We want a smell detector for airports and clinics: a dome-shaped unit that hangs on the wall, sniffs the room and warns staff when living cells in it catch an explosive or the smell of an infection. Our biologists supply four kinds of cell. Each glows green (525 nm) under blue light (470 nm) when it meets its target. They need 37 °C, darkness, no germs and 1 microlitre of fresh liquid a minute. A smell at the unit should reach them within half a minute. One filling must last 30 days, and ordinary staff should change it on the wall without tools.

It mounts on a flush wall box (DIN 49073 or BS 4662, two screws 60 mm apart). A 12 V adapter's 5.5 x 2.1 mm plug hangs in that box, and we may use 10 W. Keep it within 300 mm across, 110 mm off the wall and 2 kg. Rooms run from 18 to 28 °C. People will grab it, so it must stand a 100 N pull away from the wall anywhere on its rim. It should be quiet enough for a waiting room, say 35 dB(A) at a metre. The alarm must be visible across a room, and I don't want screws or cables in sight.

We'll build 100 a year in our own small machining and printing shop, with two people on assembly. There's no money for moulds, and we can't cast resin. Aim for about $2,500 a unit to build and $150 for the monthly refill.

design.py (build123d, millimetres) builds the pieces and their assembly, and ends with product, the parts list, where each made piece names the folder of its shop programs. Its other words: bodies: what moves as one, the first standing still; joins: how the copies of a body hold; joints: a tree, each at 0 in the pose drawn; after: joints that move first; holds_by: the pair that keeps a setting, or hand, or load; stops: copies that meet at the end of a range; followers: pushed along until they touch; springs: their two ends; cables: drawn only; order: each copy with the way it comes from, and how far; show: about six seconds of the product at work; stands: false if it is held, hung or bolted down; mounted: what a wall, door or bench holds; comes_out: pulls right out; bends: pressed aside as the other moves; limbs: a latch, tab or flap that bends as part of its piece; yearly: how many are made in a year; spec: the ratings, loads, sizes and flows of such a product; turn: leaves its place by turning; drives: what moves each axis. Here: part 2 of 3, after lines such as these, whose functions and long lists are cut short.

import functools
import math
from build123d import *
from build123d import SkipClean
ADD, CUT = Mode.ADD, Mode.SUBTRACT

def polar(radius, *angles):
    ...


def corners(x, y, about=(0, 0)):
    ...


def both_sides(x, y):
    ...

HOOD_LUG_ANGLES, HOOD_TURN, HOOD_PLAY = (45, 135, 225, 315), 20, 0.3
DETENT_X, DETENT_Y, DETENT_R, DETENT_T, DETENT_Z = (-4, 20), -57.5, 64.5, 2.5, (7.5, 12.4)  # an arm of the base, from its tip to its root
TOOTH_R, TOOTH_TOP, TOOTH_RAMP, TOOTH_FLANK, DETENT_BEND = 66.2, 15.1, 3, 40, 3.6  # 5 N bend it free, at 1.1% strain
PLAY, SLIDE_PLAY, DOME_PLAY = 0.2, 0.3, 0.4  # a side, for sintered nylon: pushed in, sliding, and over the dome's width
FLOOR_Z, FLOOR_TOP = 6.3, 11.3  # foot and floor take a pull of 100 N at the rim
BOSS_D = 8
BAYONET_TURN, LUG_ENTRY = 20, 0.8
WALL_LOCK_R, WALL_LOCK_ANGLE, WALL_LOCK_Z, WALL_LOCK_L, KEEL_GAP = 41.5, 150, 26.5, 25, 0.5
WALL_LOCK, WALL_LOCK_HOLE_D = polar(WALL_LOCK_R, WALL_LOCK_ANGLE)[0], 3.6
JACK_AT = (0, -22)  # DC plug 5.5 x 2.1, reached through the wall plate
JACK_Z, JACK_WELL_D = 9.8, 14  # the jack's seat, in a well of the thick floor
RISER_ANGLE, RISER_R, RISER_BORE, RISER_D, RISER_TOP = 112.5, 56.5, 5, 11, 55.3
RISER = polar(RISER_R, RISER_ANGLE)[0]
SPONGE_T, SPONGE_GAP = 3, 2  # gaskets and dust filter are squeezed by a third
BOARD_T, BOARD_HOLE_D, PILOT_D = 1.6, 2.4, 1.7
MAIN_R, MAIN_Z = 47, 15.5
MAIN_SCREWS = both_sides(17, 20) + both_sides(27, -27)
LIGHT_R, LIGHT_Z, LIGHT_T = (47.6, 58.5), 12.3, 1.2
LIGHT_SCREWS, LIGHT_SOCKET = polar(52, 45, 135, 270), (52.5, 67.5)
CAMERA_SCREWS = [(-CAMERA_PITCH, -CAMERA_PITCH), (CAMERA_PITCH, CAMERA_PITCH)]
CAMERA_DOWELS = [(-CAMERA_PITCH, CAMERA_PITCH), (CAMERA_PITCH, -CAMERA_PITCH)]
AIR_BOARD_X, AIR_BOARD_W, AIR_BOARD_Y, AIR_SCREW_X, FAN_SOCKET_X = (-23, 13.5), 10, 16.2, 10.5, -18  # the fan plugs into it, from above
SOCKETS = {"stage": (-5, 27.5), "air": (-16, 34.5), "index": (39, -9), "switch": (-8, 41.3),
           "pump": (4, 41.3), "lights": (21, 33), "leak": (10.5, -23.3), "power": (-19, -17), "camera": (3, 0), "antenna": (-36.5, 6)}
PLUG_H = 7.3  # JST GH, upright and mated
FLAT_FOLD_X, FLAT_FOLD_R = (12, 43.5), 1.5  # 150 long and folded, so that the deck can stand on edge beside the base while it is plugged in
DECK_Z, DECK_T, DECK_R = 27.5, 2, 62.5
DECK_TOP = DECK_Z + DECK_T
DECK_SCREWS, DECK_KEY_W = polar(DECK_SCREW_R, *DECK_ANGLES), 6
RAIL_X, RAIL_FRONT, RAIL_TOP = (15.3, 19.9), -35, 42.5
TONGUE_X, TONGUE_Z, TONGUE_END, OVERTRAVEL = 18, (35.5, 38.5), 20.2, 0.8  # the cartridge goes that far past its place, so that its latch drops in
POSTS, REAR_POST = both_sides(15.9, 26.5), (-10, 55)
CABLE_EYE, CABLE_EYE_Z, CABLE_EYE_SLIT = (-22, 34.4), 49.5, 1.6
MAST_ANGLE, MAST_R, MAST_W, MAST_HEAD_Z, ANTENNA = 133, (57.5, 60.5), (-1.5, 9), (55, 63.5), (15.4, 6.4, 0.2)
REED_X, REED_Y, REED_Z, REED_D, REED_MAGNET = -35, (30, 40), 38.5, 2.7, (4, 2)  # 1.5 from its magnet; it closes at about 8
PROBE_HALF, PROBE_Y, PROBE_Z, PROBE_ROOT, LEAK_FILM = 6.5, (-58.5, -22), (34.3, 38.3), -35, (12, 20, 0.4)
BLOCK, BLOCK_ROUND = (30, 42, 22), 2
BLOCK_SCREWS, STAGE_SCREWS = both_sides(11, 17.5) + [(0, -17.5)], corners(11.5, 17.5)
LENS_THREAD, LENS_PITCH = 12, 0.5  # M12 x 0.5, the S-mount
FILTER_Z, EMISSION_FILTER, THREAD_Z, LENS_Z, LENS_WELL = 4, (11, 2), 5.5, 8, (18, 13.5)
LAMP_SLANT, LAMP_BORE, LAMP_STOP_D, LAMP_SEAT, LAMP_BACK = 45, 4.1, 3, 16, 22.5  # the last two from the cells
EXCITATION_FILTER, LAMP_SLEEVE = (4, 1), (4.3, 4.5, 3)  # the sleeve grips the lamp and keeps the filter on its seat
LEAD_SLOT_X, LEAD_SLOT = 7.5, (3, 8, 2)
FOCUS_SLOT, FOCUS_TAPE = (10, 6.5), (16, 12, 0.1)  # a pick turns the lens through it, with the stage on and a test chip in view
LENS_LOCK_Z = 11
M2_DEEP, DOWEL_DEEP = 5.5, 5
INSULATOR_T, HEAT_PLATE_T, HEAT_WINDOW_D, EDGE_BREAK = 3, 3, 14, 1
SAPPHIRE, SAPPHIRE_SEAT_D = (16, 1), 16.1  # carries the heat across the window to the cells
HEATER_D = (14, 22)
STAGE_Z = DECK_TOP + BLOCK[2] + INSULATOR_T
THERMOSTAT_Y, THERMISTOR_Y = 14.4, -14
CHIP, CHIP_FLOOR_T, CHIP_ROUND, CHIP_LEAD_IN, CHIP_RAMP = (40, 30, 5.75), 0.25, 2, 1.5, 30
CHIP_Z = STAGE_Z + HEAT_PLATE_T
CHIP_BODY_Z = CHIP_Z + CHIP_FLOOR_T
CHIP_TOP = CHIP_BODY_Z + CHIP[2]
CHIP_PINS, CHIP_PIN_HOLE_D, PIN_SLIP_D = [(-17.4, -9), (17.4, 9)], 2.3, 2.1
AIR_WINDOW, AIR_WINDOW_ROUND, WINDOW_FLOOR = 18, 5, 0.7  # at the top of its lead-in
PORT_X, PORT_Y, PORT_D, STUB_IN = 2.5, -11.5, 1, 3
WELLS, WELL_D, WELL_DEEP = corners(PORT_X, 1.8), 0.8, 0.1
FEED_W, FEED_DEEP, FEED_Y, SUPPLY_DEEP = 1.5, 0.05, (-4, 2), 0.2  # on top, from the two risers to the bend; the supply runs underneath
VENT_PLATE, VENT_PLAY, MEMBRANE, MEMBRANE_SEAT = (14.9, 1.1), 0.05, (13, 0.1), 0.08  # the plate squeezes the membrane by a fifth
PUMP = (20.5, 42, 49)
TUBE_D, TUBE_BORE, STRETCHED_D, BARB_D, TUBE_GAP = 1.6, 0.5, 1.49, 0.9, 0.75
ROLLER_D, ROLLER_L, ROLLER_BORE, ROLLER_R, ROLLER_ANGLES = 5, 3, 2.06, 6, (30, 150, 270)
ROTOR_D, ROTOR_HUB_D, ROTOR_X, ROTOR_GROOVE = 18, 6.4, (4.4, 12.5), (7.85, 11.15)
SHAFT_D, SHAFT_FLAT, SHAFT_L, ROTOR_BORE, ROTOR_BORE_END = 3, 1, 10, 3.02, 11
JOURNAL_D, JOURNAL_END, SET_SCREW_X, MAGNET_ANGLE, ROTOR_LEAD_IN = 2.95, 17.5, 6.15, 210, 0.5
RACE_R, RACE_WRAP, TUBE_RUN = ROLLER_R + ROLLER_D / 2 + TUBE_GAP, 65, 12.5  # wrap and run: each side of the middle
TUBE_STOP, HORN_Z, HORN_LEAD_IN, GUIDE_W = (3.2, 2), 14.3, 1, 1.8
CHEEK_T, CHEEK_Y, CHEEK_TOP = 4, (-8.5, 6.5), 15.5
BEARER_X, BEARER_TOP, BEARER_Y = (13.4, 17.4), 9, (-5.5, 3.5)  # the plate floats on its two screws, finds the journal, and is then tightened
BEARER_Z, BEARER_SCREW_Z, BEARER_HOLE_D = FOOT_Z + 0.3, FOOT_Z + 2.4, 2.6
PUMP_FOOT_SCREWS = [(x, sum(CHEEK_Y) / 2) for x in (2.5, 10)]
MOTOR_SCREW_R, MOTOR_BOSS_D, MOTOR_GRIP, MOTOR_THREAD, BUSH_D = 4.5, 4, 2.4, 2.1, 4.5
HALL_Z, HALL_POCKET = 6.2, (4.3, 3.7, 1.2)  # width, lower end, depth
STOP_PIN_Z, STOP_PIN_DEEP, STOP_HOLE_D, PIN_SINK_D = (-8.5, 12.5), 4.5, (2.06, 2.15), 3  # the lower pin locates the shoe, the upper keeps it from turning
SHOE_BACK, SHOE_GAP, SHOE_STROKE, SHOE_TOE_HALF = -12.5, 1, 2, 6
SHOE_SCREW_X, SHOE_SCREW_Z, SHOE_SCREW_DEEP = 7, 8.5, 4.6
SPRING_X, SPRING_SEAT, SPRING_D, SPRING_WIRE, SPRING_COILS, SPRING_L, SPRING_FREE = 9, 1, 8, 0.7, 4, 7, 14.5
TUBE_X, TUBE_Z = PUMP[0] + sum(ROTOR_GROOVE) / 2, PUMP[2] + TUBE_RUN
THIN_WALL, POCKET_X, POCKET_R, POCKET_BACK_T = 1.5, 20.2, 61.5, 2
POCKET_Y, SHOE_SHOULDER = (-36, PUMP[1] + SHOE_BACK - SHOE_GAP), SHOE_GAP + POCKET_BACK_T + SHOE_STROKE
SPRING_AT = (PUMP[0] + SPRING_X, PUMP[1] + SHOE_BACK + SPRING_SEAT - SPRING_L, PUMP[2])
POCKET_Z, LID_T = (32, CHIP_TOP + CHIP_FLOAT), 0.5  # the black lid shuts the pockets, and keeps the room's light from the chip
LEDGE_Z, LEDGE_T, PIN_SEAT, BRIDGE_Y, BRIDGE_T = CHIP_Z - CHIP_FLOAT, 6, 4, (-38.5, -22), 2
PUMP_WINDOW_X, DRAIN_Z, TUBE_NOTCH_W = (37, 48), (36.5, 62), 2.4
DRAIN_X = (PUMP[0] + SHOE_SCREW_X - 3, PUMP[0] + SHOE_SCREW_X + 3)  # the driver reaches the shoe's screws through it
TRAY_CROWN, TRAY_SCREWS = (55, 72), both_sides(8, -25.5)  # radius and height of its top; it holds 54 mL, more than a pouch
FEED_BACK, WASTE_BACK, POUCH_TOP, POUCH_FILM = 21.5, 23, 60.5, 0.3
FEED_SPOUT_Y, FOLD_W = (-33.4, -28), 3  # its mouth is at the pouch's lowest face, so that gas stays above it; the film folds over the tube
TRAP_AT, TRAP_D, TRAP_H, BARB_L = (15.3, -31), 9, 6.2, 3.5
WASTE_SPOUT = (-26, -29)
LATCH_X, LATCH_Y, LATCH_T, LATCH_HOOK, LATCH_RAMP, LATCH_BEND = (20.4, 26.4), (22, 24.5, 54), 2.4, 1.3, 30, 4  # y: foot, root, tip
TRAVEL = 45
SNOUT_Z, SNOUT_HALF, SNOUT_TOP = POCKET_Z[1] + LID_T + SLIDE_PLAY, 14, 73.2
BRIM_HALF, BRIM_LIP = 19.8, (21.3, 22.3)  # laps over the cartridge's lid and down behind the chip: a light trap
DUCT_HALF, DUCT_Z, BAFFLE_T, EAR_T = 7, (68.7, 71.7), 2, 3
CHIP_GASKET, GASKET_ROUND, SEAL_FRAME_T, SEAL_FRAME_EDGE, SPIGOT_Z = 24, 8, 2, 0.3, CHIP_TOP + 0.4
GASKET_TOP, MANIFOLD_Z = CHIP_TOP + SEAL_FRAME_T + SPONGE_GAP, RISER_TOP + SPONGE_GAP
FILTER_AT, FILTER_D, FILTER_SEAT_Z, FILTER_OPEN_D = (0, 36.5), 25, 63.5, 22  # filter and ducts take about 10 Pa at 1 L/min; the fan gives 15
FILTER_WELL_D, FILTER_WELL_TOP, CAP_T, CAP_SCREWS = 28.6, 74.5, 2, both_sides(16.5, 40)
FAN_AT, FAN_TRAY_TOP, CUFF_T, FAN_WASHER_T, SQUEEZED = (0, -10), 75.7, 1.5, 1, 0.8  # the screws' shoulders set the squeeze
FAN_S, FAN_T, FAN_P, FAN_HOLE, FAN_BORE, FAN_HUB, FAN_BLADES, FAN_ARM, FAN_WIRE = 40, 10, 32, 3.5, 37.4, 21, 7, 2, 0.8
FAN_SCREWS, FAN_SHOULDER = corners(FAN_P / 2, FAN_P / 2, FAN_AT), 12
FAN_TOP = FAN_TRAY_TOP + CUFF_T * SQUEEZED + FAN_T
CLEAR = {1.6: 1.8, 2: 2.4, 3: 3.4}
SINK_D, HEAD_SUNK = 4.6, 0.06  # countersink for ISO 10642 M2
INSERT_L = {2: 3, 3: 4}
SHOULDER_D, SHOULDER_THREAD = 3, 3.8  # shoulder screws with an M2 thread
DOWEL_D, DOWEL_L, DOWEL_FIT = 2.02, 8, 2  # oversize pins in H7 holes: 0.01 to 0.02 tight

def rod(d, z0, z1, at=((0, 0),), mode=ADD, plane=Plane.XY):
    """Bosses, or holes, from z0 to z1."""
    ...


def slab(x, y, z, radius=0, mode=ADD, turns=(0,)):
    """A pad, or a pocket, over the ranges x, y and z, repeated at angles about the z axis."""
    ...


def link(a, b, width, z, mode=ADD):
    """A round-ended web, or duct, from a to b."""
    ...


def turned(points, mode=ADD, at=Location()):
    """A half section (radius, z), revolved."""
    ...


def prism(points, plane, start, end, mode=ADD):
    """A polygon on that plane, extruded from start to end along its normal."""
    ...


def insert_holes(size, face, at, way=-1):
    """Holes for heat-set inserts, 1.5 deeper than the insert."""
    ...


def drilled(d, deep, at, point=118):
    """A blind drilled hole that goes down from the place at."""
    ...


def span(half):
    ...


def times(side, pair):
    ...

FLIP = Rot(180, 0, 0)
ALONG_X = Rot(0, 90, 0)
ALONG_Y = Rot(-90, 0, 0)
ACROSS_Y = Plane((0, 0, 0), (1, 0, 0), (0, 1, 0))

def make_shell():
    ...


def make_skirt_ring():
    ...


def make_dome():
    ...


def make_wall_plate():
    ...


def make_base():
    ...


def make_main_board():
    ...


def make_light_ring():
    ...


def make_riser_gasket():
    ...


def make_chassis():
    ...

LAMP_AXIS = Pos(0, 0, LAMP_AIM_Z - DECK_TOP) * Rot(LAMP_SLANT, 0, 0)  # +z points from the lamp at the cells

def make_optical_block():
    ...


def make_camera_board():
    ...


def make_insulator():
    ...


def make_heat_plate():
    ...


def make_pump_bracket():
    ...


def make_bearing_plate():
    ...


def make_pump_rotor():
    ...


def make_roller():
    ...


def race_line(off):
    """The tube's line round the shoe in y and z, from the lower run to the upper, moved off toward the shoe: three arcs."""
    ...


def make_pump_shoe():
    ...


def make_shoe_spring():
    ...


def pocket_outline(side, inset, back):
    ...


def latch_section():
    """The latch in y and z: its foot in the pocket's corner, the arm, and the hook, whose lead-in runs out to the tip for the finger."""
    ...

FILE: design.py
def make_carrier():
    w, (front, back), (low, high) = THIN_WALL, POCKET_Y, POCKET_Z
    wall, magnet, fence = (back - POCKET_BACK_T, back), [(REED_X, -REED_Z)], (-CHIP[1] / 2 - 2.5, -CHIP[1] / 2 - PLAY)
    notch, stop, cup = (TUBE_Z - TUBE_NOTCH_W / 2, high), TUBE_STOP[0] / 2 + SLIDE_PLAY, [(SPRING_AT[0], -SPRING_AT[2])]
    with BuildPart() as carrier:
        for side, tube_y in ((-1, WASTE_SPOUT[1]), (1, TRAP_AT[1])):
            extrude(Pos(0, 0, low) * pocket_outline(side, 0, back), amount=high - low)
            extrude(Pos(0, 0, low + w) * pocket_outline(side, w, wall[0]), amount=high - low, mode=CUT)
            slab(times(side, DRAIN_X), (front, front + w), DRAIN_Z, mode=CUT)
            slab(times(side, (POCKET_X, POCKET_X + w)), (tube_y - TUBE_NOTCH_W / 2, tube_y + TUBE_NOTCH_W / 2), notch, mode=CUT)
            prism([(front, TONGUE_Z[0]), (TONGUE_END - 2, TONGUE_Z[0]), (TONGUE_END, TONGUE_Z[0] + 0.8), (TONGUE_END, TONGUE_Z[1] - 0.8), (TONGUE_END - 2, TONGUE_Z[1]), (front, TONGUE_Z[1])],
                  Plane.YZ, side * TONGUE_X, side * POCKET_X)
            slab(times(side, (RAIL_X[0], POCKET_X)), (BRIDGE_Y[1], TONGUE_END), (LEDGE_Z - LEDGE_T, LEDGE_Z))
            slab(times(side, (RAIL_X[0], POCKET_X)), (CHIP[1] / 2 + 0.4, TONGUE_END), (LEDGE_Z, high))
            slab(times(side, (RAIL_X[0], POCKET_X)), fence, (LEDGE_Z, high))
        # walls before and behind the chip: the first pushes it under the seal frame, the second passes below that
        slab(span(POCKET_X), fence, (CHIP_Z + 0.8, high))
        for x in span(PORT_X):
            slab((x - TUBE_NOTCH_W / 2, x + TUBE_NOTCH_W / 2), fence, notch, mode=CUT)
        slab(span(POCKET_X), (CHIP[1] / 2 + 0.4, TONGUE_END), (CHIP_Z + 0.8, CHIP_TOP - CHIP_LEAD_IN))
        slab(span(POCKET_X), BRIDGE_Y, (CHIP_Z - BRIDGE_T, CHIP_Z))
        rod(TRAP_D + 2.8, CHIP_Z, CHIP_Z + 2, [TRAP_AT])
        rod(TRAP_D + PLAY, CHIP_Z, high, [TRAP_AT], CUT)
        rod(CLEAR[2] + 2 * PLAY, CHIP_Z - BRIDGE_T, CHIP_Z, TRAY_SCREWS, CUT)
        for x, y in CHIP_PINS:
            drilled(PIN_SLIP_D, PIN_SEAT, Pos(x, y, LEDGE_Z))
        slab((WALL_LOCK[0] - 2, WALL_LOCK[0] + 2), (WALL_LOCK[1] - 3, back), (DECK_TOP + KEEL_GAP, low))  # the keel over the wall lock
        # back walls: the latch, the spring's cup, the shoe's screws, the window with a slot for each tube stop, the magnet's seat
        prism(latch_section(), Plane.YZ, *LATCH_X)
        rod(SPRING_D + 2 * (SLIDE_PLAY + w), SPRING_AT[1] - w, back, cup, plane=ACROSS_Y)
        rod(SPRING_D + 2 * SLIDE_PLAY, SPRING_AT[1], back, cup, CUT, ACROSS_Y)
        rod(SHOULDER_D + 2 * SLIDE_PLAY, *wall, [(PUMP[0] + SHOE_SCREW_X, -PUMP[2] - z) for z in span(SHOE_SCREW_Z)], CUT, ACROSS_Y)
        slab(PUMP_WINDOW_X, wall, (PUMP[2] - TUBE_RUN - stop, high), mode=CUT)
        for z in span(TUBE_RUN):
            rod(2 * stop, *wall, [(TUBE_X, -PUMP[2] - z)], CUT, ACROSS_Y)
            slab((TUBE_X, PUMP_WINDOW_X[1]), wall, (PUMP[2] + z - stop, PUMP[2] + z + stop), mode=CUT)
        slab((TUBE_X - stop, PUMP_WINDOW_X[1]), wall, (TUBE_Z, high), mode=CUT)
        rod(REED_MAGNET[0] + 3, back - REED_MAGNET[1] - w, back, magnet, plane=ACROSS_Y)
        rod(REED_MAGNET[0] + 0.3, back - REED_MAGNET[1], back, magnet, CUT, ACROSS_Y)
    return carrier.part


def make_cartridge_lid():
    frame = CHIP_GASKET / 2 + OVERTRAVEL + SLIDE_PLAY
    with BuildPart() as lid:
        for side in (-1, 1):
            extrude(pocket_outline(side, 0, POCKET_Y[1] - PLAY), amount=LID_T)
        slab(span(POCKET_X), (POCKET_Y[0], TONGUE_END), (0, LID_T))
        slab(span(frame), (-frame, POCKET_R), (0, LID_T), 3, CUT)  # the seal frame passes along here
        slab((0, LATCH_X[1] + SLIDE_PLAY), (LATCH_Y[0] - SLIDE_PLAY, POCKET_R), (0, LID_T), mode=CUT)
    return lid.part


def make_drip_tray():
    w, mouth, top, (low, high), (crown_r, crown_z) = THIN_WALL, POCKET_Y[0], CHIP_Z - BRIDGE_T, POCKET_Z, TRAY_CROWN
    with BuildPart() as tray:
        turned([(0, low), (POCKET_R, low), (POCKET_R, high), (crown_r, crown_z), (0, crown_z)])
        turned([(0, low + w), (POCKET_R - w, low + w), (POCKET_R - w, high - w / 3), (crown_r - w / 2, crown_z - w), (0, crown_z - w)], CUT)
        slab(span(POCKET_R), (mouth, POCKET_R), (low, crown_z), mode=CUT)
        # a shelf under the carrier's bridge; the cup is also the cartridge's handle
        slab(span(TRAY_SCREWS[1][0] + 4), (w - POCKET_R, BRIDGE_Y[1] - 0.5), (top - 3, top), 2)
        rod(5.4, top - 6.5, top, TRAY_SCREWS)
        rod(PILOT_D, top - 5.4, top, TRAY_SCREWS, CUT)
    return tray.part


def feed_line():
    """The middle of the channel over the four wells: from one riser, round the bend, to the other."""
    start, bend = FEED_Y
    return [(PORT_X, start), (PORT_X, bend), (0, bend + PORT_X), (-PORT_X, bend), (-PORT_X, start)]


def make_biochip():
    (w, d, h), line, port_z = CHIP, feed_line(), TUBE_Z - CHIP_BODY_Z
    with BuildPart() as chip:
        slab(span(w / 2), span(d / 2), (0, h), CHIP_ROUND)
        ramp = CHIP_LEAD_IN / math.tan(math.radians(CHIP_RAMP))
        prism([(d / 2 - ramp, h), (d / 2, h), (d / 2, h - CHIP_LEAD_IN)], Plane.YZ, -w, w, CUT)  # lifts the seal frame
        slab(span(AIR_WINDOW / 2 - CHIP_LEAD_IN), span(AIR_WINDOW / 2 - CHIP_LEAD_IN), (WINDOW_FLOOR, h), AIR_WINDOW_ROUND - CHIP_LEAD_IN, CUT)
        chamfer(chip.faces().sort_by(Axis.Z)[-1].inner_wires()[0].edges(), CHIP_LEAD_IN)
        rod(WELL_D, WINDOW_FLOOR - WELL_DEEP, WINDOW_FLOOR, WELLS, CUT)
        with BuildSketch(Plane.XY.offset(WINDOW_FLOOR)):
            with BuildLine():
                Line(*line[:2])
                ThreePointArc(*line[1:4])
                Line(*line[3:])
            trace(line_width=FEED_W)
        extrude(amount=FEED_DEEP, dir=(0, 0, -1), mode=CUT)
        for riser in (line[0], line[-1]):
            port = (riser[0], PORT_Y)
            rod(FEED_W, WINDOW_FLOOR - FEED_DEEP, WINDOW_FLOOR, [riser], CUT)
            rod(PORT_D, 0, WINDOW_FLOOR, [riser], CUT)
            link(port, riser, PORT_D, (0, SUPPLY_DEEP), CUT)
            drilled(PORT_D, port_z + 0.7, Pos(*port) * FLIP)
            drilled(PORT_D, d / 2 + PORT_Y + 0.7, Pos(port[0], -d / 2, port_z) * Rot(90, 0, 0))
        rod(CHIP_PIN_HOLE_D, 0, h, CHIP_PINS, CUT)
    return chip.part


def make_chip_floor():
    with BuildPart() as floor:
        slab(span(CHIP[0] / 2), span(CHIP[1] / 2), (0, CHIP_FLOOR_T), CHIP_ROUND)
        rod(CLEAR[2], 0, CHIP_FLOOR_T, CHIP_PINS, CUT)
    return floor.part


def make_vent_plate():
    side, t = VENT_PLATE
    with BuildPart() as plate:
        slab(span(side / 2), span(side / 2), (0, t), AIR_WINDOW_ROUND - CHIP_LEAD_IN - VENT_PLAY)
        rod(MEMBRANE[0] + PLAY, 0, MEMBRANE_SEAT, mode=CUT)  # its rim shuts the membrane's edge
        rod(WELL_D, 0, t, WELLS, CUT)
    return plate.part


def pouch(side, back):
    """A film pouch as it fills its pocket: outside and inside."""
    bodies, low, high = [], POCKET_Z[0] + THIN_WALL, POUCH_TOP
    for film in (0, POUCH_FILM):
        with BuildPart(mode=Mode.PRIVATE) as body:
            extrude(Pos(0, 0, low + film) * pocket_outline(side, THIN_WALL + 0.3 + film, back - film), amount=high - low - 2 * film)
            fillet(body.edges().filter_by(Axis.Z).filter_by(lambda e: abs(e.center().X) < POCKET_X + 10), 3 - film)
            fillet(body.edges().group_by(Axis.Z)[0] + body.edges().group_by(Axis.Z)[-1], 1.5 - film)
        bodies.append(body.part)
    return bodies


def make_feed_pouch():
    z, (mouth, neck) = PUMP[2] - TUBE_RUN, FEED_SPOUT_Y
    spout = [(TUBE_X, -z)]
    with BuildPart() as bag:
        add(pouch(1, FEED_BACK)[0])  # film and medium as one solid
        slab((TUBE_X - FOLD_W / 2, TUBE_X + FOLD_W / 2), (neck, FEED_BACK), (POCKET_Z[0], z), mode=CUT)
        rod(FOLD_W, neck, FEED_BACK, spout, CUT, ACROSS_Y)
        rod(2.4, neck, neck + 0.5, spout, plane=ACROSS_Y)
        rod(BARB_D, neck, neck + 0.5 + BARB_L, spout, plane=ACROSS_Y)
        rod(TUBE_BORE, mouth, neck + 0.5 + BARB_L, spout, CUT, ACROSS_Y)
    return bag.part


def make_waste_pouch():
    (outside, inside), (x, y) = pouch(-1, WASTE_BACK), WASTE_SPOUT
    with BuildPart() as bag:
        add(outside)  # flat when new; drawn with the room that it will fill
        add(inside, mode=CUT)
        rod(4, POUCH_TOP - 1, TUBE_Z + 1.5, [WASTE_SPOUT])
        rod(BARB_D, x, x + 2 + BARB_L, [(y, TUBE_Z)], plane=Plane.YZ)
        rod(1.5, POUCH_TOP - 1, TUBE_Z + 0.6, [WASTE_SPOUT], CUT)
        rod(TUBE_BORE, x, x + 2 + BARB_L, [(y, TUBE_Z)], CUT, Plane.YZ)
    return bag.part


def make_bubble_trap():
    z, reach = TUBE_Z - CHIP_Z, TRAP_D / 2 + BARB_L
    with BuildPart() as trap:
        rod(TRAP_D, 0, TRAP_H)
        rod(BARB_D, -reach, reach, [(0, z)], plane=Plane.YZ)
        rod(TRAP_D - 3, z - 1.5, z + 0.7, mode=CUT)
        rod(TUBE_BORE, -reach, reach, [(0, z)], CUT, Plane.YZ)
        rod(0.5, TRAP_H - 1, TRAP_H, mode=CUT)  # bleed hole in the cap over its PTFE vent
    return trap.part


def hose(path, d=TUBE_D):
    with BuildPart(mode=Mode.PRIVATE) as tube:
        with BuildSketch(Plane(path @ 0, z_dir=path % 0)):
            Circle(d / 2)
            Circle(TUBE_BORE * d / TUBE_D / 2, mode=CUT)
        sweep(path=path)
    return tube.part


def make_pump_tube():
    arcs = [[(TUBE_X, PUMP[1] + y, PUMP[2] + z) for y, z in arc] for arc in race_line(0)]
    lower, upper = [(TUBE_X, PUMP[1] + SHOE_BACK, PUMP[2] + z) for z in span(TUBE_RUN)]
    with BuildLine() as inlet:
        Line((TUBE_X, FEED_SPOUT_Y[1] + 0.8, lower[2]), lower)
    with BuildLine() as race:  # stretched between the two stops
        Line(lower, arcs[0][0])
        for arc in arcs:
            ThreePointArc(*arc)
        Line(arcs[-1][-1], upper)
    with BuildLine() as outlet:
        FilletPolyline(upper, (TUBE_X, TRAP_AT[1], TUBE_Z), (TRAP_AT[0] + TRAP_D / 2 + 0.3, TRAP_AT[1], TUBE_Z), radius=6)
    lengths = [hose(inlet.wire()), hose(race.wire(), STRETCHED_D), hose(outlet.wire())]
    with BuildPart() as tube:
        add(lengths)
    return tube.part


def make_feed_tube():
    with BuildLine() as path:
        FilletPolyline((TRAP_AT[0] - TRAP_D / 2 - 0.3, TRAP_AT[1], TUBE_Z), (PORT_X, TRAP_AT[1], TUBE_Z), (PORT_X, -CHIP[1] / 2 - 0.5, TUBE_Z), radius=3 * TUBE_D)
    return hose(path.wire())


def make_waste_tube():
    with BuildLine() as path:
        FilletPolyline((-PORT_X, -CHIP[1] / 2 - 0.5, TUBE_Z), (-PORT_X, WASTE_SPOUT[1], TUBE_Z), (WASTE_SPOUT[0] + 2.3, WASTE_SPOUT[1], TUBE_Z), radius=3 * TUBE_D)
    return hose(path.wire())


# ---- Air

def make_manifold():
    w, foot_z, (fx, fy) = THIN_WALL, MANIFOLD_Z, FAN_AT
    spigot = AIR_WINDOW / 2 - PLAY
    with BuildPart() as manifold:
        slab(span(SNOUT_HALF), (-SNOUT_HALF, FILTER_AT[1]), (SNOUT_Z, SNOUT_TOP), 3)
        slab(span(BRIM_HALF), (-BRIM_HALF, BRIM_LIP[1]), (SNOUT_Z, SNOUT_Z + w))
        slab(span(BRIM_HALF), BRIM_LIP, (CHIP_Z + SLIDE_PLAY, SNOUT_Z))
        slab(span(FAN_S / 2), (fy - FAN_S / 2, fy + FAN_S / 2), (SNOUT_TOP - w, FAN_TRAY_TOP), 3.4)
        rod(6.5, SNOUT_TOP - 3.5, SNOUT_TOP, FAN_SCREWS)
        slab(span(spigot), span(spigot), (SPIGOT_Z, SNOUT_Z), AIR_WINDOW_ROUND - PLAY)
        slab((-BRIM_HALF, 0), (AIR_BOARD_Y - w, AIR_BOARD_Y + w), (SNOUT_Z + w, SNOUT_TOP))  # under the fan's socket
        rod(FILTER_WELL_D, foot_z, FILTER_WELL_TOP, [FILTER_AT])
        link(*CAP_SCREWS, 6.5, (FILTER_WELL_TOP - 6, FILTER_WELL_TOP))
        link(FILTER_AT, RISER, RISER_D, (foot_z, FILTER_SEAT_Z))
        link(*POSTS, BOSS_D, (SNOUT_Z, SNOUT_Z + EAR_T))
        link(REAR_POST, FILTER_AT, BOSS_D, (foot_z, foot_z + EAR_T))
        rod(6.4, SNOUT_Z + EAR_T, FILTER_WELL_TOP, POSTS, CUT)
        rod(CLEAR[3], foot_z, FILTER_WELL_TOP, POSTS + [REAR_POST], CUT)
        # the air's way: riser, under the filter, over it, down to the chip, past the baffle, up to the fan
        rod(RISER_BORE, foot_z, foot_z + 2 * w, [RISER], CUT)
        link(FILTER_AT, RISER, RISER_BORE, (foot_z + w, FILTER_SEAT_Z - w), CUT)
        rod(FILTER_OPEN_D, foot_z + w, FILTER_SEAT_Z, [FILTER_AT], CUT)
        turned([(0, FILTER_SEAT_Z), (FILTER_D / 2 + PLAY, FILTER_SEAT_Z), (FILTER_D / 2 + PLAY, FILTER_WELL_TOP - 0.5), (FILTER_D / 2 + 0.7, FILTER_WELL_TOP), (0, FILTER_WELL_TOP)], CUT, Pos(*FILTER_AT))
        slab(span(DUCT_HALF), (BAFFLE_T / 2, FILTER_AT[1]), DUCT_Z, 1.5, CUT)
        slab(span(DUCT_HALF), (BAFFLE_T / 2, DUCT_HALF), (SPIGOT_Z, DUCT_Z[1]), 1.5, CUT)
        slab(span(DUCT_HALF), (-DUCT_HALF, -BAFFLE_T / 2), (SPIGOT_Z, SNOUT_TOP), 1.5, CUT)
        rod(FAN_BORE - 0.4, SNOUT_TOP, FAN_TRAY_TOP, [FAN_AT], CUT)
        with BuildSketch(Plane.XY.offset(SNOUT_Z)):  # the groove for gasket and seal frame
            RectangleRounded(CHIP_GASKET + 2 * PLAY, CHIP_GASKET + 2 * PLAY, GASKET_ROUND + PLAY)
            RectangleRounded(2 * spigot, 2 * spigot, AIR_WINDOW_ROUND - PLAY, mode=CUT)
        extrude(amount=GASKET_TOP - SNOUT_Z, mode=CUT)
        slab(span(5), (AIR_BOARD_Y - 3.2, AIR_BOARD_Y + 3.2), (DUCT_Z[1], SNOUT_TOP), 1, CUT)  # the air sensor looks into the duct
        rod(PILOT_D, SNOUT_TOP, SNOUT_TOP - 5.8, both_sides(AIR_SCREW_X, AIR_BOARD_Y), CUT)
        insert_holes(2, FAN_TRAY_TOP, FAN_SCREWS)
        insert_holes(2, FILTER_WELL_TOP, CAP_SCREWS)
    return manifold.part


def make_filter_cap():
    screws = [(x - FILTER_AT[0], y - FILTER_AT[1]) for x, y in CAP_SCREWS]
    rim = FILTER_SEAT_Z + SPONGE_GAP - FILTER_WELL_TOP
    with BuildPart() as cap:
        rod(FILTER_WELL_D, 0, CAP_T)
        link(*screws, 6.5, (0, CAP_T))
        link((-7, -3), (7, -3), 3, (CAP_T, CAP_T + 3))
        rod(FILTER_D, rim, 0)
        rod(FILTER_OPEN_D, rim, 0, mode=CUT)
        slab(span(DUCT_HALF), (-FILTER_D, 0), (rim + 1.2, DUCT_Z[1] + 0.8 - FILTER_WELL_TOP), mode=CUT)
        rod(CLEAR[2], 0, CAP_T, screws, CUT)
    return cap.part


def make_chip_gasket():
    with BuildPart() as gasket:
        slab(span(CHIP_GASKET / 2), span(CHIP_GASKET / 2), (0, SPONGE_T), GASKET_ROUND)
        slab(span(AIR_WINDOW / 2), span(AIR_WINDOW / 2), (0, SPONGE_T), AIR_WINDOW_ROUND, CUT)
    return gasket.part


def make_seal_frame():
    with BuildPart() as frame:
        slab(span(CHIP_GASKET / 2), span(CHIP_GASKET / 2), (0, SEAL_FRAME_T), GASKET_ROUND)
        slab(span(AIR_WINDOW / 2), span(AIR_WINDOW / 2), (0, SEAL_FRAME_T), AIR_WINDOW_ROUND, CUT)
        chamfer(frame.edges().group_by(Axis.Z)[0], SEAL_FRAME_EDGE)
    return frame.part


def make_fan_cuff():
    with BuildPart() as cuff:
        slab(span(FAN_S / 2), span(FAN_S / 2), (0, CUFF_T), 3.4)
        rod(FAN_BORE - 1.4, 0, CUFF_T, mode=CUT)
        rod(CLEAR[3], 0, CUFF_T, corners(FAN_P / 2, FAN_P / 2), CUT)
    return cuff.part


def make_air_board():
    with BuildPart() as board:
        slab(AIR_BOARD_X, span(AIR_BOARD_W / 2), (0, BOARD_T), 1.5)
        rod(BOARD_HOLE_D, 0, BOARD_T, both_sides(AIR_SCREW_X, 0), CUT)
    return board.part


# ---- Bought units

def make_fan_frame():
    with BuildPart() as frame:
        slab(span(FAN_S / 2), span(FAN_S / 2), (0, FAN_T), 3.4)
        rod(FAN_BORE, 0, FAN_T, mode=CUT)
        rod(FAN_HUB, 0, FAN_ARM)  # motor's base, with its driver inside
        slab((FAN_HUB / 2 - 1, FAN_BORE / 2 + 0.5), span(1.5 * FAN_WIRE + 0.7), (0, FAN_ARM), turns=[30, 150, 270])
        rod(FAN_HOLE, 0, FAN_T, corners(FAN_P / 2, FAN_P / 2), CUT)
        slab(span(1.5 * FAN_WIRE + 0.05), (-FAN_S, 1 - FAN_HUB / 2), (0, FAN_WIRE + 0.05), mode=CUT)  # the leads' channel
    return frame.part


def make_fan_rotor():
    low, high = FAN_ARM + 0.4, FAN_T - 0.5
    tall, tip = high - low - 0.8, FAN_BORE / 2 - 0.6
    with BuildPart() as blade:
        for r, lean in ((FAN_HUB / 2 - 0.6, 48), (tip + 2, 28)):
            c, s = polar(1, lean)[0]
            half = tall / s * 0.47
            with BuildSketch(Plane((r, 0, (low + high) / 2), (0, c, s), (1, 0, 0))):
                with BuildLine():
                    ThreePointArc((-half, 0), (0, half * 0.14 + 0.8), (half, 0))
                    ThreePointArc((half, 0), (0, half * 0.14), (-half, 0))
                make_face()
        loft()
        rod(2 * tip, low, high, mode=Mode.INTERSECT)
    with BuildPart() as rotor:
        rod(FAN_HUB, low, high)
        fillet(rotor.edges().group_by(Axis.Z)[-1], 0.8)
        with PolarLocations(0, FAN_BLADES):
            add(blade.part)
    return rotor.part


def make_fan_leads():
    with BuildPart() as leads:
        rod(FAN_WIRE - 0.04, -FAN_S / 2 - 2, 0.9 - FAN_HUB / 2, [(k * FAN_WIRE, -FAN_WIRE / 2) for k in (-1, 0, 1)], plane=ACROSS_Y)
    return leads.part


def make_pump_motor():
    with BuildPart() as motor:
        slab(span(6), span(5), (-9, 0), 1)  # gearbox
        rod(15, -20, -9)
        rod(5, -21, -20)
        slab((7, 9.5), span(3.5), (-18.5, -14.5))  # terminals of the two coils
        rod(MOTOR_BOSS_D, 0, 0.8)
        rod(SHAFT_D + 0.06, -4.5, 0.8, mode=CUT)
        rod(1.6, -MOTOR_THREAD, 0, both_sides(MOTOR_SCREW_R, 0), CUT)
    return motor.part


def make_pump_shaft():
    with BuildPart() as shaft:
        rod(SHAFT_D, -4.4, SHAFT_L)
        slab(span(SHAFT_D), (SHAFT_FLAT, SHAFT_D), (1, SHAFT_L), mode=CUT)
    return shaft.part


def make_bush():
    with BuildPart() as bush:
        turned([(1.5, -4.25), (BUSH_D / 2 - 0.3, -4.25), (BUSH_D / 2, -3.75), (BUSH_D / 2, 0), (3.75, 0), (3.75, 0.75), (1.7, 0.75), (1.5, 0.55)])
    return bush.part


def make_hall_switch():
    with BuildPart() as sensor:
        slab((-0.3, HALL_POCKET[2]), span(2), span(1.5))
        for y in (-1.27, 0, 1.27):
            slab((0.3, 0.7), (y - 0.2, y + 0.2), (1.5, 4.5))
    return sensor.part


def make_lens():
    with BuildPart() as lens:
        turned([(0, 0.6), (3, 0.6), (3, 0), (LENS_THREAD / 2, 0), (LENS_THREAD / 2, 8), (7, 8), (7, 11), (5, 11), (3.5, 10.2), (0, 10.6)])
        rod(1, 8, 11, polar(7, *range(0, 360, 20)), CUT)  # fluted rim
    return lens.part


def make_lamp():
    with BuildPart() as led:
        rod(3.8, 0, 1)
        rod(3, 1, 5.2)
        fillet(led.edges().group_by(Axis.Z)[-1], 1.4)
        slab((1, 1.5), span(0.25), (-4, 0), turns=[0, 180])
    return led.part


def make_power_jack():
    with BuildPart() as jack:
        turned([(0, -13), (3.25, -13), (3.25, -8), (4, -8), (4, 0), (5, 0), (5, 2), (2.85, 2), (2.85, -7.5), (1, -7.5), (1, 0), (0, 0)])
    return jack.part


def make_jack_nut():
    with BuildPart() as nut:
        with BuildSketch():
            RegularPolygon(6.5, 6, major_radius=False)
            Circle(4, mode=CUT)
        extrude(amount=4)
    return nut.part


def disc(d, t, bore=0):
    with BuildPart() as piece:
        rod(d, 0, t)
        if bore:
            rod(bore, 0, t, mode=CUT)
    return piece.part


def pad(x, y, t):
    with BuildPart() as piece:
        slab(span(x / 2), span(y / 2), (0, t), min(x, y) / 6)
    return piece.part


def screw(d, length, head, key):
    """A screw from the half section of its head, with a hexagon socket, or a cross recess if key is 0."""
    top = head[-1][1]
    with BuildPart() as piece:
        turned([(0, -length), (0.38 * d, -length), (d / 2, 0.12 * d - length), (d / 2, head[0][1]), *[p for p in head if p[0] > d / 2 or p[1] > head[0][1]], (0, top)])
        if key:
            with BuildSketch(Plane.XY.offset(top)):
                RegularPolygon(key / 2, 6, major_radius=False)
            extrude(amount=-0.45 * d, mode=CUT)
        else:
            slab(span(0.5 * d), span(0.12 * d), (top - 0.4 * d, top), 0, CUT, [0, 90])
    return piece.part


def cap_screw(d, length):
    head = {2: 1.9, 3: 2.75}[d]
    return screw(d, length, [(head, 0), (head, 0.9 * d), (head - 0.08 * d, d)], d - 0.5)


def button_screw(length):
    return screw(3, length, [(2.85, 0), (2.85, 0.25), (2.6, 0.66), (1.9, 1.3), (1.3, 1.65)], 2)


def countersunk_screw(length):
    return screw(2, length, [(1, -1.24), (2.24, 0)], 1.3)


def make_tapping_screw():
    with BuildPart() as piece:
        turned([(0, -6.5), (0.2, -6.5), (1.1, -4.74), (1.1, 0), (2.1, 0), (2.1, 1.06), (1.4, 1.83), (0, 1.83)])
        slab(span(1.1), span(0.25), (0.9, 1.83), 0, CUT, [0, 90])
    return piece.part


def make_motor_screw():
    return screw(1.6, 4, [(1.6, 0), (1.6, 0.58), (1, 1.3)], 0)


def shoulder_screw(length):
    r, tip = SHOULDER_D / 2, -length - SHOULDER_THREAD
    with BuildPart() as piece:
        turned([(0, tip), (0.8, tip), (1, tip + 0.2), (1, -length), (r, -length), (r, 0), (2.5, 0), (2.5, 1.8), (2.3, 2), (0, 2)])
        with BuildSketch(Plane.XY.offset(2)):
            RegularPolygon(1, 6, major_radius=False)
        extrude(amount=-1.4, mode=CUT)
    return piece.part


def set_screw(d, length, key):
    with BuildPart() as piece:
        turned([(0, -length), (3 * d / 8, -length), (d / 2, d / 8 - length), (d / 2, 0), (0, 0)])
        with BuildSketch():
            RegularPolygon(key / 2, 6, major_radius=False)
        extrude(amount=-0.6 * d, mode=CUT)
    return piece.part


def insert(size):
    with BuildPart() as piece:
        rod(size + 1, -INSERT_L[size], 0)
        rod(size, -INSERT_L[size], 0, mode=CUT)
    return piece.part


def make_dowel():
    with BuildPart() as pin:
        rod(DOWEL_D, 0, DOWEL_L)
        chamfer(pin.edges().filter_by(GeomType.CIRCLE), 0.2)
    return pin.part


# ---- Places

def at(points, z, turn=Location()):
    return [Pos(x, y, z) * turn for x, y in points]


ON_PUMP = Pos(*PUMP)
ON_SHAFT = ON_PUMP * ALONG_X
ON_BLOCK = Pos(0, 0, DECK_TOP)
ON_LAMP = ON_BLOCK * LAMP_AXIS
ON_FAN = Pos(*FAN_AT, FAN_TOP) * Rot(0, 0, 90) * FLIP

ON_MAST = Rot(0, 0, MAST_ANGLE) * Pos(MAST_R[0], 0, sum(MAST_HEAD_Z) / 2) * Rot(0, -90, 0) * Rot(0, 0, 90)
ROLLERS = [ON_SHAFT * place for place in at(polar(ROLLER_R, *ROLLER_ANGLES), (sum(ROTOR_GROOVE) - ROLLER_L) / 2)]

if __name__ == "__main__":
    small_screw, plate_screw, fan_screw, fan_washer = cap_screw(2, 6), cap_screw(2, 8), shoulder_screw(FAN_SHOULDER), disc(6, FAN_WASHER_T, SHOULDER_D)
    deck_screw, manifold_screw, stage_screw, grub = button_screw(6), button_screw(8), countersunk_screw(10), set_screw(2, 6, 0.9)
    tapping_screw, motor_screw, dowel, roller = make_tapping_screw(), make_motor_screw(), make_dowel(), make_roller()
    insert_m2, insert_m3, shoe_screw = insert(2), insert(3), shoulder_screw(SHOE_SHOULDER)
    riser_gasket, stub, tube_stop = make_riser_gasket(), disc(BARB_D, 8, 0.6), disc(*TUBE_STOP, TUBE_D)
    pump_feet = [(PUMP[0] + x, PUMP[1] + y) for x, y in PUMP_FOOT_SCREWS]
    assembly = Compound(children=[
        Location() * make_wall_plate(),  # Wall plate-1
        Location() * make_shell(),  # Shell-1
        Location() * make_skirt_ring(),  # Skirt ring-1
        Location() * make_dome(),  # Dome-1
        Location() * make_base(),  # Base-1
        *[p * insert_m3 for p in at(DECK_SCREWS, DECK_Z) + at([WALL_LOCK], WALL_LOCK_Z)],  # Insert M3
        Pos(*WALL_LOCK, WALL_LOCK_Z) * cap_screw(3, WALL_LOCK_L),  # Wall lock screw-1
        Pos(*JACK_AT, JACK_Z) * FLIP * make_power_jack(),  # Power jack-1
        Pos(*JACK_AT, FLOOR_TOP) * make_jack_nut(),  # Jack nut-1
        Pos(0, 0, LIGHT_Z) * make_light_ring(),  # Light ring-1
        *[p * tapping_screw for p in at(LIGHT_SCREWS, LIGHT_Z + LIGHT_T)],  # Tapping screw
        Pos(0, 0, MAIN_Z) * make_main_board(),  # Main board-1
        *[p * tapping_screw for p in at(MAIN_SCREWS, MAIN_Z + BOARD_T)],  # Tapping screw
        *[Pos(*RISER, z) * riser_gasket for z in (DECK_Z - SPONGE_GAP, RISER_TOP)],  # Riser gasket
        Location() * make_chassis(),  # Chassis-1
        *[p * deck_screw for p in at(DECK_SCREWS, DECK_TOP)],  # Chassis screw
        *[p * insert_m3 for p in at(POSTS, SNOUT_Z) + at([REAR_POST], MANIFOLD_Z)],  # Insert M3
        Pos(REED_X, REED_Y[0], REED_Z) * ALONG_Y * disc(REED_D, REED_Y[1] - REED_Y[0]),  # Reed switch-1
        Pos(0, PROBE_Y[0] + LEAK_FILM[1] / 2, PROBE_Z[1]) * pad(*LEAK_FILM),  # Leak sensor-1
        ON_MAST * pad(*ANTENNA),  # Antenna-1
        ON_BLOCK * make_optical_block(),  # Optical block-1
        *[p * small_screw for p in at(BLOCK_SCREWS, DECK_Z, FLIP)],  # Small screw
        *[p * dowel for p in at(CAMERA_DOWELS, DECK_TOP + DOWEL_DEEP - DOWEL_L)],  # Dowel
        Pos(0, 0, DECK_TOP - BOARD_T) * make_camera_board(),  # Camera board-1
        *[p * small_screw for p in at(CAMERA_SCREWS, DECK_TOP - BOARD_T, FLIP)],  # Small screw
        ON_BLOCK * Pos(0, 0, FILTER_Z) * disc(*EMISSION_FILTER),  # Emission filter-1
        ON_BLOCK * Pos(0, 0, FILTER_Z + EMISSION_FILTER[1]) * disc(LENS_THREAD, 1.5, 9),  # Retaining ring-1
        ON_BLOCK * Pos(0, 0, LENS_Z) * make_lens(),  # Lens-1
        ON_BLOCK * Pos(LENS_THREAD / 2 + 6, 0, LENS_LOCK_Z) * ALONG_X * grub,  # Set screw-2
        ON_BLOCK * Pos(0, -BLOCK[1] / 2, BLOCK[2] - FOCUS_SLOT[1] / 2) * Rot(90, 0, 0) * pad(*FOCUS_TAPE),  # Focus tape-1
        ON_LAMP * Pos(0, 0, -LAMP_SEAT) * FLIP * disc(*EXCITATION_FILTER),  # Excitation filter-1
        ON_LAMP * Pos(0, 0, -LAMP_SEAT - EXCITATION_FILTER[1]) * FLIP * disc(*LAMP_SLEEVE),  # Lamp sleeve-1
        ON_LAMP * Pos(0, 0, -LAMP_BACK) * make_lamp(),  # Excitation lamp-1
        Pos(0, 0, STAGE_Z - INSULATOR_T) * make_insulator(),  # Insulator-1
        Pos(0, 0, STAGE_Z) * make_heat_plate(),  # Heat plate-1
        Pos(0, 0, CHIP_Z) * FLIP * disc(*SAPPHIRE),  # Stage window-1
        Pos(0, 0, STAGE_Z) * FLIP * disc(HEATER_D[1], 0.3, HEATER_D[0]),  # Foil heater-1
        Pos(0, THERMOSTAT_Y, STAGE_Z) * FLIP * pad(13.5, 5.4, 2.4),  # Thermostat-1
        Pos(0, THERMISTOR_Y, STAGE_Z) * FLIP * pad(8, 3.6, 0.5),  # Thermistor-1
        *[p * stage_screw for p in at(STAGE_SCREWS, CHIP_Z - HEAD_SUNK)],  # Stage screw
        ON_PUMP * make_pump_bracket(),  # Pump bracket-1
        *[ON_PUMP * Pos(CHEEK_T / 2, CHEEK_Y[0] + STOP_PIN_DEEP - DOWEL_L, z) * ALONG_Y * dowel for z in STOP_PIN_Z],  # Dowel
        ON_SHAFT * make_pump_motor(),  # Pump motor-1
        ON_SHAFT * make_pump_shaft(),  # Pump shaft-1
        *[ON_SHAFT * p * motor_screw for p in at(both_sides(MOTOR_SCREW_R, 0), MOTOR_GRIP)],  # Motor screw
        ON_SHAFT * make_pump_rotor(),  # Pump rotor-1
        *[p * roller for p in ROLLERS],  # Roller
        *[ON_SHAFT * p * dowel for p in at(polar(ROLLER_R, *ROLLER_ANGLES), ROTOR_X[1] - DOWEL_L)],  # Dowel
        ON_SHAFT * Pos(*polar(ROLLER_R, MAGNET_ANGLE)[0], ROTOR_X[1] - 1) * disc(2, 1),  # Index magnet-1
        ON_SHAFT * Pos(0, SHAFT_FLAT + 6, SET_SCREW_X) * ALONG_Y * grub,  # Set screw-1
        ON_PUMP * make_bearing_plate(),  # Bearing plate-1
        ON_SHAFT * Pos(0, 0, BEARER_X[0]) * FLIP * make_bush(),  # Bush-1
        ON_PUMP * Pos(BEARER_X[0], 0, HALL_Z) * make_hall_switch(),  # Hall switch-1
        *[ON_PUMP * Pos(BEARER_X[1], y, BEARER_SCREW_Z) * ALONG_X * plate_screw for y in BEARER_Y],  # Plate screw
        *[p * small_screw for p in at(pump_feet, DECK_Z, FLIP)],  # Small screw
        Location() * make_manifold(),  # Manifold-1
        *[p * manifold_screw for p in at(POSTS, SNOUT_Z + EAR_T) + at([REAR_POST], MANIFOLD_Z + EAR_T)],  # Manifold screw
        *[p * insert_m2 for p in at(FAN_SCREWS, FAN_TRAY_TOP) + at(CAP_SCREWS, FILTER_WELL_TOP)],  # Insert M2
        Pos(0, 0, GASKET_TOP - SPONGE_T) * make_chip_gasket(),  # Chip gasket-1
        Pos(0, 0, CHIP_TOP) * make_seal_frame(),  # Seal frame-1
        Pos(*FILTER_AT, FILTER_SEAT_Z) * disc(FILTER_D, SPONGE_T),  # Dust filter-1
        Pos(*FILTER_AT, FILTER_WELL_TOP) * make_filter_cap(),  # Filter cap-1
        *[p * small_screw for p in at(CAP_SCREWS, FILTER_WELL_TOP + CAP_T)],  # Small screw
        Pos(0, AIR_BOARD_Y, SNOUT_TOP) * make_air_board(),  # Air sensor board-1
        *[p * tapping_screw for p in at(both_sides(AIR_SCREW_X, AIR_BOARD_Y), SNOUT_TOP + BOARD_T)],  # Tapping screw
        Pos(*FAN_AT, FAN_TRAY_TOP) * make_fan_cuff(),  # Fan cuff-1
        ON_FAN * make_fan_frame(),  # Fan frame-1
        ON_FAN * make_fan_rotor(),  # Fan rotor-1
        ON_FAN * make_fan_leads(),  # Fan leads-1
        *[p * fan_washer for p in at(FAN_SCREWS, FAN_TOP)],  # Fan washer
        *[p * fan_screw for p in at(FAN_SCREWS, FAN_TRAY_TOP + FAN_SHOULDER)],  # Fan screw
        Location() * make_carrier(),  # Carrier-1
        Location() * make_drip_tray(),  # Drip tray-1
        *[p * tapping_screw for p in at(TRAY_SCREWS, CHIP_Z)],  # Tapping screw
        Pos(REED_X, POCKET_Y[1] - REED_MAGNET[1], REED_Z) * ALONG_Y * disc(*REED_MAGNET),  # Cartridge magnet-1
        Pos(*SPRING_AT) * ALONG_Y * make_shoe_spring(),  # Shoe spring-1
        ON_PUMP * make_pump_shoe(),  # Pump shoe-1
        *[ON_PUMP * Pos(SHOE_SCREW_X, SHOE_BACK - SHOE_SHOULDER, z) * Rot(90, 0, 0) * shoe_screw for z in span(SHOE_SCREW_Z)],  # Shoe screw
        *[p * dowel for p in at(CHIP_PINS, LEDGE_Z - PIN_SEAT)],  # Dowel
        Pos(0, 0, CHIP_BODY_Z) * make_biochip(),  # Biochip-1
        Pos(0, 0, CHIP_Z) * make_chip_floor(),  # Chip floor-1
        Pos(0, 0, CHIP_BODY_Z + WINDOW_FLOOR) * disc(*MEMBRANE),  # Gas membrane-1
        Pos(0, 0, CHIP_BODY_Z + WINDOW_FLOOR) * make_vent_plate(),  # Vent plate-1
        *[Pos(x, STUB_IN - CHIP[1] / 2, TUBE_Z) * Rot(90, 0, 0) * stub for x in span(PORT_X)],  # Port stub
        Location() * make_feed_pouch(),  # Feed pouch-1
        Location() * make_waste_pouch(),  # Waste pouch-1
        Pos(*TRAP_AT, CHIP_Z) * make_bubble_trap(),  # Bubble trap-1
        Location() * make_pump_tube(),  # Pump tube-1
        *[ON_PUMP * Pos(sum(ROTOR_GROOVE) / 2, SHOE_BACK, z) * Rot(90, 0, 0) * tube_stop for z in span(TUBE_RUN)],  # Tube stop
        Location() * make_feed_tube(),  # Feed tube-1
        Location() * make_waste_tube(),  # Waste tube-1
        Pos(0, 0, POCKET_Z[1]) * make_cartridge_lid(),  # Cartridge lid-1
    ])


# ---- The product

UP, DOWN, FRONT, BACK, LEFT, RIGHT = [0, 0, 1], [0, 0, -1], [0, -1, 0], [0, 1, 0], [-1, 0, 0], [1, 0, 0]
LAMP_WAY = [0, math.sin(math.radians(LAMP_SLANT)), -math.cos(math.radians(LAMP_SLANT))]
HOOD_LIFT = 120


def copies(name, first, last):
    return [f"{name}-{k}" for k in range(first, last + 1)]


def put(names, way=None, travel=20, **more):
    step = {"put": [names] if isinstance(names, str) else names, **more}
    return {**step, "from": way, "travel": travel} if way else step


def copies_in(steps):
    return [name for step in steps for name in (copies_in(step["steps"]) if "group" in step else step["put"]) if name[0] != "@"]


def made(folder, material, finish, **more):
    return {"folder": folder, "material": material, "finish": finish, **more}


def bought(name, material, finish, grams, **more):
    return {"bought": name, "material": material, "finish": finish, "grams": grams, **more}


def thread(male, d, pitch, z0, z1, x=0):
    return {"male": male, "d": d, "pitch": pitch, "from": [x, 0, z0], "to": [x, 0, z1]}


TINT, BLACK, PAINT = "#8660e4 clear", "#17171d plastic", "#17171d paint"
FAN = "brushless fan motor with rotor, 40 x 40 x 10, 5 V 0.3 W, 4000 rpm"
STEPPER = "geared stepper motor 15 mm, 5 V 0.25 A, 20 steps, spur gearbox 100:1, 3 mm D shaft"
HOSE = "silicone tube 0.5 x 1.6, platinum cured"
PUMP_HOSE = HOSE + ", with two bonded stops 42 apart"

CARTRIDGE = [
    put("Carrier-1"), put(copies("Dowel", 8, 9), UP), put("Shoe spring-1", BACK, 12), put("Pump shoe-1", path=[[0, SHOE_STROKE, 0], [40, 0, 0]]),
    put(copies("Shoe screw", 1, 2), FRONT, 12),
    put("Cartridge magnet-1", BACK), put("Drip tray-1", FRONT), put(copies("Tapping screw", 10, 11), UP),
    # The chip is dosed before its membrane goes on. The wet set is joined and filled in a sterile room and comes as one; here it is laid in piece by piece
    {"group": "chip", "steps": [put("Biochip-1"), put("Chip floor-1", DOWN), put(copies("Port stub", 1, 2), FRONT), put("Gas membrane-1", UP), put("Vent plate-1", UP)]},
    put("@chip", UP), put(["Feed pouch-1", "Waste pouch-1"], UP, 40), put("Bubble trap-1", UP),
    put(["Pump tube-1", *copies("Tube stop", 1, 2)], in_place="threaded"), put("Feed tube-1", in_place="threaded"), put("Waste tube-1", in_place="threaded"),
    put("Cartridge lid-1", UP)]
HOOD = [put("Shell-1"), put("Skirt ring-1", DOWN), put("Dome-1", DOWN, 100)]
OPTICS = [
    put("Optical block-1"), put(copies("Dowel", 1, 2), DOWN), put("Camera board-1", DOWN), put(copies("Small screw", 4, 5), DOWN),
    put("Emission filter-1", UP, 25), put("Retaining ring-1", UP, 25), put("Lens-1", UP),
    put("Excitation filter-1", LAMP_WAY, 25), put("Lamp sleeve-1", LAMP_WAY), put("Excitation lamp-1", LAMP_WAY), put("Insulator-1", UP),
    {"group": "stage", "steps": [put("Heat plate-1"), put("Stage window-1", UP), put(["Foil heater-1", "Thermostat-1", "Thermistor-1"], DOWN)]},
    put("@stage", UP), put(copies("Stage screw", 1, 4), UP),
    put("Set screw-2", RIGHT), put("Focus tape-1", FRONT)]  # once the lens is focused
PUMP_HEAD = [
    put("Pump bracket-1"), put(copies("Dowel", 3, 4), FRONT), put(["Pump motor-1", "Pump shaft-1"], LEFT), put(copies("Motor screw", 1, 2), RIGHT),
    {"group": "rotor", "steps": [put("Pump rotor-1"), *[put(f"Roller-{k + 1}", [0, s, -c]) for k, (c, s) in enumerate(polar(1, *ROLLER_ANGLES))],
                                 put(copies("Dowel", 5, 7), RIGHT), put("Index magnet-1", RIGHT)]},
    put("@rotor", RIGHT), put("Set screw-1", BACK),
    {"group": "bearing", "steps": [put("Bearing plate-1"), put("Bush-1", LEFT), put("Hall switch-1", LEFT)]},
    put("@bearing", RIGHT), put(copies("Plate screw", 1, 2), RIGHT)]
DECK = [
    put("Chassis-1"), put(copies("Insert M3", 6, 8), UP), put("Reed switch-1", BACK), put("Leak sensor-1", UP),
    put("Antenna-1", [*polar(-1, MAST_ANGLE)[0], 0], 10),
    {"group": "optics", "steps": OPTICS}, put("@optics", UP, 45), put(copies("Small screw", 1, 3), DOWN),
    {"group": "pump", "steps": PUMP_HEAD}, put("@pump", UP, 45), put(copies("Small screw", 6, 7), DOWN)]
AIR = [
    put("Manifold-1"), put(copies("Insert M2", 1, 6), UP), put("Chip gasket-1", DOWN), put("Seal frame-1", DOWN),
    put("Air sensor board-1", UP), put(copies("Tapping screw", 8, 9), UP),
    put("Fan cuff-1", UP), put(["Fan frame-1", "Fan rotor-1", "Fan leads-1"], UP), put(copies("Fan washer", 1, 4), UP), put(copies("Fan screw", 1, 4), UP)]
# All plugs go into the main board while the deck is held clear of the base: each lead of the deck has a loop for that. The air lead's
# free end is passed up through the deck's window; it and the fan's lead are plugged into the air sensor board last, from above.
ORDER = [
    put("Base-1"), put(copies("Insert M3", 1, 5), UP, 30),
    put("Wall plate-1", DOWN, turn={"at": [0, 0, 0], "axis": UP, "angle": -BAYONET_TURN}),
    put("Wall lock screw-1", UP, 30),
    put("Power jack-1", DOWN), put("Jack nut-1", UP), put("Light ring-1", UP, 30), put(copies("Tapping screw", 1, 3), UP, 30),
    put("Main board-1", UP, 30), put(copies("Tapping screw", 4, 7), UP), put("Riser gasket-1", UP),
    {"group": "deck", "steps": DECK}, put("@deck", UP), put(copies("Chassis screw", 1, 4), UP, 40), put("Riser gasket-2", UP),
    {"group": "air", "steps": AIR}, put("@air", UP), put(copies("Manifold screw", 1, 3), UP, 30),
    put("Dust filter-1", UP, 30), put("Filter cap-1", UP, 30), put(copies("Small screw", 8, 9), UP),
    {"group": "cartridge", "steps": CARTRIDGE}, put("@cartridge", FRONT, 110),
    {"group": "hood", "steps": HOOD}, put("@hood", UP, HOOD_LIFT, turn={"at": [0, 0, 0], "axis": UP, "angle": HOOD_TURN})]

SHOE = ["Pump shoe-1", *copies("Shoe screw", 1, 2)]
MOVING = {
    "hood": copies_in(HOOD), "cartridge": [name for name in copies_in(CARTRIDGE) if name not in SHOE], "shoe": SHOE, "fan rotor": ["Fan rotor-1"],
    "pump rotor": ["Pump shaft-1", "Pump rotor-1", "Set screw-1", "Index magnet-1", *copies("Dowel", 5, 7)],
    **{f"roller {k}": [f"Roller-{k}"] for k in (1, 2, 3)}, "wall lock": ["Wall lock screw-1"]}
CORE = [name for name in copies_in(ORDER) if all(name not in body for body in [["Wall plate-1"], *MOVING.values()])]
HOOD_OFF = {"hood.turn": HOOD_TURN, "hood.slide": HOOD_LIFT}
UNLATCHED = {**HOOD_OFF, "latch": LATCH_BEND}
CARTRIDGE_OUT = {**UNLATCHED, "cartridge": TRAVEL}


def detent_limb(k, turn):
    def place(x, y, z):
        return list((Rot(0, 0, turn) * Pos(x, y, z)).position)

    (tip, root), middle = DETENT_X, DETENT_R - DETENT_T / 2
    ends = place(tip - 0.5, -TOOTH_R - 0.5, 0), place(root - 0.1, DETENT_Y - 0.8, TOOTH_TOP + 0.2)
    return {"name": f"detent {k}", "of": "Base-1", "box": [list(map(min, *ends)), list(map(max, *ends))],
            "at": place(root, -math.sqrt(middle ** 2 - root ** 2), sum(DETENT_Z) / 2), "axis": DOWN, "range": [0, DETENT_BEND]}


def lead(colours, start, way, *points, arrives=None, d=0.7, across=RIGHT, lands=None):
    """Wires side by side within the core: they leave start along way, flow through the points, and twist until their row lies along lands."""
    points = [Vector(p) for p in (start, *points)]
    legs = [(b - a).normalized() for a, b in zip(points, points[1:])]
    ways = [w.normalized() for w in (Vector(way), *[a + b for a, b in zip(legs, legs[1:])], Vector(arrives or legs[-1]))]
    sides, colours = [Vector(across)], colours.split()
    for w in ways[1:]:
        sides.append((sides[-1] - w * sides[-1].dot(w)).normalized())
    if lands:
        twist = sides[-1].get_signed_angle(Vector(lands), ways[-1]) / len(legs)
        sides = [side.rotate(Axis((0, 0, 0), w), k * twist) for k, (side, w) in enumerate(zip(sides, ways))]
    return [{"d": d, "finish": f"{colour} rubber",
             "through": [["core", list(p + side * (k - (len(colours) - 1) / 2) * max(d + 0.05, 0.5)), list(w)] for p, w, side in zip(points, ways, sides)]}
            for k, colour in enumerate(colours)]


def from_socket(name, colours, *points, pin=0, **more):
    x, y = SOCKETS[name]
    return lead(colours, (x + pin, y, MAIN_Z + BOARD_T + PLUG_H), UP, *points, **more)


def from_stage_plug(colours, pin, x, *points):
    """By a loop under the pump's motor, 45 long, so that the plug goes in while the deck is held clear of the base."""
    start = SOCKETS["stage"][0] + pin
    loop = [(start, 28.2, 28.5), ((start + x) / 2, 33, 31), (x, 45, 31), (x, 48.5, 34.1), (x, 45, 37.2), (x, 31, 37.2)]
    return from_socket("stage", colours, *loop, *points, pin=pin)


def under_stage(x):
    """The loop's x, and the way from it: up behind the optical block and in at one of its slots."""
    z = DECK_TOP + BLOCK[2] - LEAD_SLOT[2] / 2
    return [x, (x, 27.5, 40.5), (x, 26.5, z - 4.5), (x, BLOCK[1] / 2, z), (x, 17.5, z + 0.1)]


def flat_cable():
    """From the main board's socket, folded three times, to the camera's."""
    (near, far), r, low = FLAT_FOLD_X, FLAT_FOLD_R, MAIN_Z + BOARD_T + 1
    folds = [(far, 1), (near, -1), (far, 1)]
    runs = [[(x - way * 4, 0, low + 2 * r * k), (x, 0, low + 2 * r * k), (x + way * r, 0, low + 2 * r * k + r), (x, 0, low + 2 * r * (k + 1)), (x - way * 4, 0, low + 2 * r * (k + 1))]
            for k, (x, way) in enumerate(folds)]
    mouth = SOCKETS["camera"][0] + 4
    return lead(18 * "white ", (mouth, 0, low), RIGHT, *[p for run in runs for p in run], (mouth, 0, DECK_TOP - BOARD_T - 1), arrives=LEFT, d=0.3, across=BACK)


THROUGH_EYE = [(*CABLE_EYE, CABLE_EYE_Z + z) for z in (-5, 1.5, 8)]
AIR_PLUG_Z = SNOUT_TOP + BOARD_T + PLUG_H

product = {
    "name": "Odour detector",
    "yearly": 100,
    "pieces": {
        "Shell": made("shell", "acrylic", TINT),
        "Skirt ring": made("skirt_ring", "acrylic", TINT),
        "Dome": made("dome", "PA12", BLACK),
        "Base": made("base", "PA12", PAINT),  # the four pieces that the sample air passes are sealed with epoxy paint, and baked out
        "Wall plate": made("wall_plate", "stainless steel 304", "stainless steel"),
        "Chassis": made("chassis", "PA12", PAINT),
        "Drip tray": made("drip_tray", "PA12", PAINT),
        "Manifold": made("manifold", "PA12", PAINT),
        "Filter cap": made("filter_cap", "PA12", PAINT),
        "Carrier": made("carrier", "PA12", PAINT),
        "Cartridge lid": made("cartridge_lid", "PET", BLACK),
        "Main board": made("main_board", "FR4", "green plastic"),
        "Light ring": made("light_ring", "FR4", "white plastic"),
        "Camera board": made("camera_board", "FR4", "black plastic"),
        "Air sensor board": made("air_sensor_board", "FR4", "green plastic"),
        "Optical block": made("optical_block", "aluminium 6061-T6", "black anodised aluminium",
                              threads=[thread(False, LENS_THREAD, LENS_PITCH, LENS_WELL[1], THREAD_Z)]),
        "Insulator": made("insulator", "acetal (POM)", "black plastic"),
        "Heat plate": made("heat_plate", "aluminium 6061-T6", "black anodised aluminium"),
        "Pump bracket": made("pump_bracket", "aluminium 6061-T6", "aluminium"),
        "Bearing plate": made("bearing_plate", "aluminium 6061-T6", "aluminium"),
        "Pump rotor": made("pump_rotor", "aluminium 6061-T6", "aluminium"),
        "Roller": made("roller", "acetal (POM)", "white plastic"),
        "Pump shoe": made("pump_shoe", "acetal (POM)", "white plastic"),
        "Shoe spring": made("shoe_spring", "stainless steel 304", "stainless steel"),
